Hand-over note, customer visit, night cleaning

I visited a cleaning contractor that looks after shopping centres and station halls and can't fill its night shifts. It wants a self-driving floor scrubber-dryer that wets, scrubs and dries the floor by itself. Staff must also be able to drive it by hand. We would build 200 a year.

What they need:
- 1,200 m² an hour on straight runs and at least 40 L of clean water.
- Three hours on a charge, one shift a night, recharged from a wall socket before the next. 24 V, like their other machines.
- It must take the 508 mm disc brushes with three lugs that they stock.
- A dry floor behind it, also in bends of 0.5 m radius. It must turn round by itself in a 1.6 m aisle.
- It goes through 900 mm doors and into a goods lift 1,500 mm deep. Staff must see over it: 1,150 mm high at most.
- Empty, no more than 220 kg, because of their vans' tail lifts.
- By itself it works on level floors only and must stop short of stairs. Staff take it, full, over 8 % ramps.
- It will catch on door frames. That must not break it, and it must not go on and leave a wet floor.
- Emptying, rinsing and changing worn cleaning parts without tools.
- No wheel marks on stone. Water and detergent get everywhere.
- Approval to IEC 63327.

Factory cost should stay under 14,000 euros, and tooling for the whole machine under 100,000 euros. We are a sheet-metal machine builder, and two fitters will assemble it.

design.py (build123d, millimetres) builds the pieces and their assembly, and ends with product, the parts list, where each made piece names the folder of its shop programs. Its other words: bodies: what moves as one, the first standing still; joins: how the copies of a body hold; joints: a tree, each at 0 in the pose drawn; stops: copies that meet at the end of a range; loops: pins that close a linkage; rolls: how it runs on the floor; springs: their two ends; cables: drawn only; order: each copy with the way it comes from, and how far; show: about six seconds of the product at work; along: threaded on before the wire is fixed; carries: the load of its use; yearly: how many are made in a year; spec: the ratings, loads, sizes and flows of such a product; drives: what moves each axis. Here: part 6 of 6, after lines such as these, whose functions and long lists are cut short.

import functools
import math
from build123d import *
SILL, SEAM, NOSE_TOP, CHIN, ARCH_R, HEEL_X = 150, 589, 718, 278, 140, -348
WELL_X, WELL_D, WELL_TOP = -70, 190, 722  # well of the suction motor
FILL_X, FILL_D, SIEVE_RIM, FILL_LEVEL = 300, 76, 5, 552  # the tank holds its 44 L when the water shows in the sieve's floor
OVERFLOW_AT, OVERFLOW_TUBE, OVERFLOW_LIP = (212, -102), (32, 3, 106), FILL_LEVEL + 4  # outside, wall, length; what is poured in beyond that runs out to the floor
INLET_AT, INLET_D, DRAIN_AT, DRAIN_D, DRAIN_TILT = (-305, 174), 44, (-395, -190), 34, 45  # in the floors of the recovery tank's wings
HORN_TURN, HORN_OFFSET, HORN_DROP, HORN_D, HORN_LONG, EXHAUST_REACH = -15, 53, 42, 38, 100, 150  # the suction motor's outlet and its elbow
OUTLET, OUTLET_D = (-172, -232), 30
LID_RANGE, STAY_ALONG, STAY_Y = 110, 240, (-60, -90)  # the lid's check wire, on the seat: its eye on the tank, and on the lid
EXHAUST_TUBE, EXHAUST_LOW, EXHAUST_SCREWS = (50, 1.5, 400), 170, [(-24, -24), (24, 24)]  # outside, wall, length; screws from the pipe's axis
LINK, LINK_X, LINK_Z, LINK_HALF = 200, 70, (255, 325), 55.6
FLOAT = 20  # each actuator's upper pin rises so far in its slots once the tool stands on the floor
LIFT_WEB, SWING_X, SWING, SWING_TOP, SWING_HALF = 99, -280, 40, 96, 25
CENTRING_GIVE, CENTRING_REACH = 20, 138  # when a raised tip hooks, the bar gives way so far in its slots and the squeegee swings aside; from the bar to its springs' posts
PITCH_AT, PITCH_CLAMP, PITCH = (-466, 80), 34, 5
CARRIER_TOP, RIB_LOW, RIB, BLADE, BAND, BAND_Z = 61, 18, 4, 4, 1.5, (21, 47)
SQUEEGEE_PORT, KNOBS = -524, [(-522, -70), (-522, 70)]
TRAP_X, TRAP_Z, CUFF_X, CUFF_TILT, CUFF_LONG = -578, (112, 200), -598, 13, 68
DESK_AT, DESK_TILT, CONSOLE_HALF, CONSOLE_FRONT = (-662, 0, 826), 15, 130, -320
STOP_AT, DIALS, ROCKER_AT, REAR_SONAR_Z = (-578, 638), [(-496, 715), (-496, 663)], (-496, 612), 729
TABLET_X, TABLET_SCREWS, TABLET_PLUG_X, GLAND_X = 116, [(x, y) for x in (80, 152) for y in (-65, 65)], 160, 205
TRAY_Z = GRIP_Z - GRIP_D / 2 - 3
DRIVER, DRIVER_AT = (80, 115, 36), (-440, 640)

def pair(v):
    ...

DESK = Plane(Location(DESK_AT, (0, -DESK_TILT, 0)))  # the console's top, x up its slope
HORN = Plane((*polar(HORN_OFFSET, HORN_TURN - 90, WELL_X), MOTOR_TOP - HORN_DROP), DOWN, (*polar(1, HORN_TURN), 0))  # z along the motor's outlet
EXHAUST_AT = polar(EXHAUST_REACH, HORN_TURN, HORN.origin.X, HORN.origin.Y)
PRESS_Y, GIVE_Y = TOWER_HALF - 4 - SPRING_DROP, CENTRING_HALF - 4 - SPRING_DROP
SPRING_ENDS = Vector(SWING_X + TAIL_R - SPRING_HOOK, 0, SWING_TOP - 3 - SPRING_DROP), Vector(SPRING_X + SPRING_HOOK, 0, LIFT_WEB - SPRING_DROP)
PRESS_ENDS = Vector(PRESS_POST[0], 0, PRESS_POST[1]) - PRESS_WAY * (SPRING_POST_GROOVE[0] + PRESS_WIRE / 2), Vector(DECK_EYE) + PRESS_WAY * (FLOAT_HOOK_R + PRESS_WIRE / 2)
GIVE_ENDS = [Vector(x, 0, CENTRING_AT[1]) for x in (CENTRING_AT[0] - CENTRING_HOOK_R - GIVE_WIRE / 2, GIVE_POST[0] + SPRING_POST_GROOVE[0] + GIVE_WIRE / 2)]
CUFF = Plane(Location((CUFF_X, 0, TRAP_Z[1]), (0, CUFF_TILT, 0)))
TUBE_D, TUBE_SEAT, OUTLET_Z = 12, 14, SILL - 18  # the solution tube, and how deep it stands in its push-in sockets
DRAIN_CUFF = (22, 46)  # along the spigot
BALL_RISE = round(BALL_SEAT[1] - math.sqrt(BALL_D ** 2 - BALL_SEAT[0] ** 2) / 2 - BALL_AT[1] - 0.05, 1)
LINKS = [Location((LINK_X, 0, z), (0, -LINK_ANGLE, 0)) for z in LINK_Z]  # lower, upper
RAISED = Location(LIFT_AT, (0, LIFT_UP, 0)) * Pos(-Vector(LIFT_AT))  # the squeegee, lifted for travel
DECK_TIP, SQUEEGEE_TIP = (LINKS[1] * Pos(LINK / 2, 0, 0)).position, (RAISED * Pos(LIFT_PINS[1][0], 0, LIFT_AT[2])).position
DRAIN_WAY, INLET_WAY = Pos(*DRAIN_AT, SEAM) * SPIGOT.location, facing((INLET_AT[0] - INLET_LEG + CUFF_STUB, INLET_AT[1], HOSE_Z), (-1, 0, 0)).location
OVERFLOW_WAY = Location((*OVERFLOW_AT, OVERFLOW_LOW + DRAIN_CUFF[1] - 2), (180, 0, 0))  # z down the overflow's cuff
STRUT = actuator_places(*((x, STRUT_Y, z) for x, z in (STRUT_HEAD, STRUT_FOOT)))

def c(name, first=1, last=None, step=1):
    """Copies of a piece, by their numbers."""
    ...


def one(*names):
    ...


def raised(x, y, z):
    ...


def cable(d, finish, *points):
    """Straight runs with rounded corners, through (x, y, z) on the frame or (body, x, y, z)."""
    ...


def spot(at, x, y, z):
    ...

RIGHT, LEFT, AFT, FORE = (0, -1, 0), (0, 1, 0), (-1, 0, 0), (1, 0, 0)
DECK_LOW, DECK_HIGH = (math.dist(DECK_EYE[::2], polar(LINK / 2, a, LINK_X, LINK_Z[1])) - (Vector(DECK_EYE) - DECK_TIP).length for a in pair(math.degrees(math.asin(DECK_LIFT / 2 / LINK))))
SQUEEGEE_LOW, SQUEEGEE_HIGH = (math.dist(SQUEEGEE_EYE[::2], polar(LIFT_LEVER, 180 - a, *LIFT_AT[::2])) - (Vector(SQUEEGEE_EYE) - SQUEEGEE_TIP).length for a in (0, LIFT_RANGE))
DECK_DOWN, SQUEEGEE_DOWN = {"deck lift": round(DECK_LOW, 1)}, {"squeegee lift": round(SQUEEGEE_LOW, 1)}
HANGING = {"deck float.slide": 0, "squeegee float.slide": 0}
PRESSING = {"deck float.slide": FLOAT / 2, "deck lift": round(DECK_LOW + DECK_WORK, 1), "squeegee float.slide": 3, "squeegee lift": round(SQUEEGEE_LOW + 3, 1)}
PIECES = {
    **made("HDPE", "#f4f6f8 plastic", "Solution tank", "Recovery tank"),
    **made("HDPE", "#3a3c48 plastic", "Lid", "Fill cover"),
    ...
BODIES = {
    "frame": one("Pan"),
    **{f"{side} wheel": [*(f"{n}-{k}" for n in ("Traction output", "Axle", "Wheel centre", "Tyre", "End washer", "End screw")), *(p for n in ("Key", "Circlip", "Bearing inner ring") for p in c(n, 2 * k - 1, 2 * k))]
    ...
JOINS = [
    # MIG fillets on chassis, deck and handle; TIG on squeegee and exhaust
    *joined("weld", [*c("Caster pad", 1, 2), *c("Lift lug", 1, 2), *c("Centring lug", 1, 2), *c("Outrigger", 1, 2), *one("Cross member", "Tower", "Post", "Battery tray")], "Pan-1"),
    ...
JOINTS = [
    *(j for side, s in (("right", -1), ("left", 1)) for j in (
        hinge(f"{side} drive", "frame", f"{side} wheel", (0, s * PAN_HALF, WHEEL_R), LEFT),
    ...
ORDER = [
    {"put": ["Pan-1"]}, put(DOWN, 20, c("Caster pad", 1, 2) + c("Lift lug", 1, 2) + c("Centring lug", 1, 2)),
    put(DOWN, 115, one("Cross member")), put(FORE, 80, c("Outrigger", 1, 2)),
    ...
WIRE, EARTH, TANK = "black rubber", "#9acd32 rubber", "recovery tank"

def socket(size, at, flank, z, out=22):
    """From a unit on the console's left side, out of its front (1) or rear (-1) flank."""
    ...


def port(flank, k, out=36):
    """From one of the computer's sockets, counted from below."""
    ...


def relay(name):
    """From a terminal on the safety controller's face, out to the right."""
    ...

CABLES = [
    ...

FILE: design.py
    cable(4, WIRE, *port(-1, 1, 14), *socket(DRIVER, DRIVER_AT, -1, 27, 14)[::-1]),
    cable(4, WIRE, *((DESK_AT[0] + x, 0, REAR_SONAR_Z) for x in (22, 66)), *relay("rear sonar")[::-1]),
    cable(6, WIRE, *(spot(DESK, x, -1.5, z) for x, z in ((TABLET_PLUG_X, TRAY_Z + 3), (TABLET_PLUG_X, 64), (GLAND_X, 48), (GLAND_X, -40))), (-522, 30, 824), *port(-1, 5, 24)[::-1]),
]

product = {
    "name": "Self-driving floor scrubber-dryer",
    "yearly": 200,
    "pieces": PIECES,
    "bodies": BODIES,
    "joins": JOINS,
    "joints": JOINTS,
    "loops": [{"between": ["lower link", "deck"], "at": list((LINKS[0] * Pos(LINK, 0, 0)).position), "axis": LEFT},
              {"between": ["deck rod", "upper link"], "at": list(DECK_TIP), "axis": LEFT},
              {"between": ["squeegee rod", "lift arm"], "at": list(SQUEEGEE_TIP), "axis": LEFT},
              {"between": ["gas spring", "recovery tank"], "at": list(STRUT[0].origin), "axis": LEFT}],
    # Wide open, the gas spring's end takes the load off the tank's hinges, and the check wire off the lid's
    "stops": [*({"joint": f"{tool} float.slide", "at": z, "between": one(pin) + c("Actuator lug", k)} for tool, pin, k in (("deck", "Float pin", 1), ("squeegee", "Clevis pin", 3)) for z in (0, FLOAT)),
              *({"joint": "bar give.slide", "at": x, "between": one("Centring bar", "Centring lug")} for x in (0, CENTRING_GIVE)),
              *({"joint": "swing", "at": a, "between": ["Stop collar-1", "Lift arm-1"]} for a in pair(SWING)),
              *({"joint": "pitch", "at": a, "between": ["Star knob-1", "Pitch bracket-1"]} for a in pair(PITCH)),
              *({"joint": "float", "at": z, "between": ["Float ball-1", "Float cage-1"]} for z in (0, BALL_RISE)),
              {"joint": "tank tip", "at": 0, "between": ["Recovery tank-1", "Solution tank-1"]}, {"joint": "tank tip", "at": 90, "between": ["Hinge leaf-3", "Hinge leaf-1"]},
              *({"joint": "lid", "at": a, "between": ["Hinge leaf-5", "Hinge stop leaf-1"]} for a in (0, LID_RANGE))],
    "springs": [{"copy": "Centring spring-1", "from": ["swing arm", raised(*SPRING_ENDS[0])], "to": ["lift arm", raised(*SPRING_ENDS[1])]},
                *({"copy": f"Deck spring-{k + 1}", "from": ["frame", list(PRESS_ENDS[0] + (0, y, 0))], "to": ["deck pin", list(PRESS_ENDS[1] + (0, y, 0))]} for k, y in enumerate(pair(PRESS_Y))),
                *({"copy": f"Bar spring-{k + 1}", "from": ["centring bar", list(GIVE_ENDS[0] + (0, y, 0))], "to": ["frame", list(GIVE_ENDS[1] + (0, y, 0))]} for k, y in enumerate(pair(GIVE_Y)))],
    # The actuators have no brake: their screws lock themselves
    "drives": [*({"joint": f"{side} drive", "by": [f"Traction motor-{k}", f"Traction output-{k}"], "rated": 17, "peak": 34, "speed": 597, "brake": True} for k, side in ((1, "right"), (2, "left"))),
               {"joint": "brush", "by": one("Brush motor", "Brush shaft"), "rated": 22, "peak": 45, "speed": 1200},
               {"joint": "deck lift", "by": one("Deck actuator", "Deck rod"), "rated": 750, "peak": 900, "speed": 8, "brake": True},
               {"joint": "squeegee lift", "by": one("Squeegee actuator", "Squeegee rod"), "rated": 750, "peak": 900, "speed": 8, "brake": True}],
    "rolls": {"along": FORE, "wheels": [["right drive", "Tyre-1"], ["left drive", "Tyre-2"], ["right caster", "Caster wheel-1"], ["left caster", "Caster wheel-2"]]},
    "carries": [{"on": one("Solution tank"), "newtons": 630}, {"on": one("Recovery tank"), "newtons": 500}],
    "cables": CABLES,
    "order": ORDER,
    "show": [{"move": {**DECK_DOWN, **SQUEEGEE_DOWN, **HANGING, "brush": 360}, "seconds": 1.2},
             {"move": {**PRESSING, "roll": 500, "brush": 1440, "swing": 18}, "seconds": 1.6, "steady": True},
             {"move": {**DECK_DOWN, **SQUEEGEE_DOWN, **HANGING, "roll": 1000, "brush": 2520, "swing": -18}, "seconds": 1.6, "steady": True},
             {"move": {"deck lift": round(DECK_HIGH, 1), "squeegee lift": round(SQUEEGEE_HIGH, 1), **HANGING, "swing": 0, "brush": 2880}, "seconds": 1.2},
             {"move": {"lid": 100}, "seconds": 1}],
    "spec": {"size": [1330, 795, 1010], "grams": 195000, "volts": 24, "run_hours": 3,
             "flows": [{"of": "water", "bar": 0.06, "in": [FILL_X, 0, FILL_LEVEL - 20], "out": [OUTLET[0], OUTLET[1] + 32, OUTLET_Z], "bore": 6},  # filler to solution tube
                       {"of": "air", "bar": 0.15, "in": raised(SQUEEGEE_PORT, 0, CARRIER_TOP + 5), "out": spot(Plane(RAISED * CUFF.location), 0, 0, CUFF_LONG - 5), "bore": 25},  # squeegee to suction hose
                       {"of": "air", "bar": 0.15, "in": spot(Plane(INLET_WAY), 0, 0, CUFF_LONG - 5), "out": [WELL_X, 0, WELL_TOP - 8], "open": {"float": 0}, "shut": {"float": BALL_RISE}, "bore": 12},  # suction hose to motor
                       {"of": "air", "bar": 0.01, "in": spot(HORN, 0, 0, HORN_LONG - 5), "out": [*EXHAUST_AT, EXHAUST_LOW + 5], "bore": 25},  # motor to floor
                       {"of": "water", "bar": 0.03, "in": [*DRAIN_AT, SEAM + 20], "out": spot(Plane(DRAIN_WAY), 0, 0, DRAIN_CUFF[1] - 5), "bore": 20},  # tank to drain hose
                       {"of": "water", "bar": 0.01, "in": [*OVERFLOW_AT, OVERFLOW_LIP - 5], "out": spot(Plane(OVERFLOW_WAY), 0, 0, DRAIN_CUFF[1] - 5), "bore": 20}]},  # overflow
}
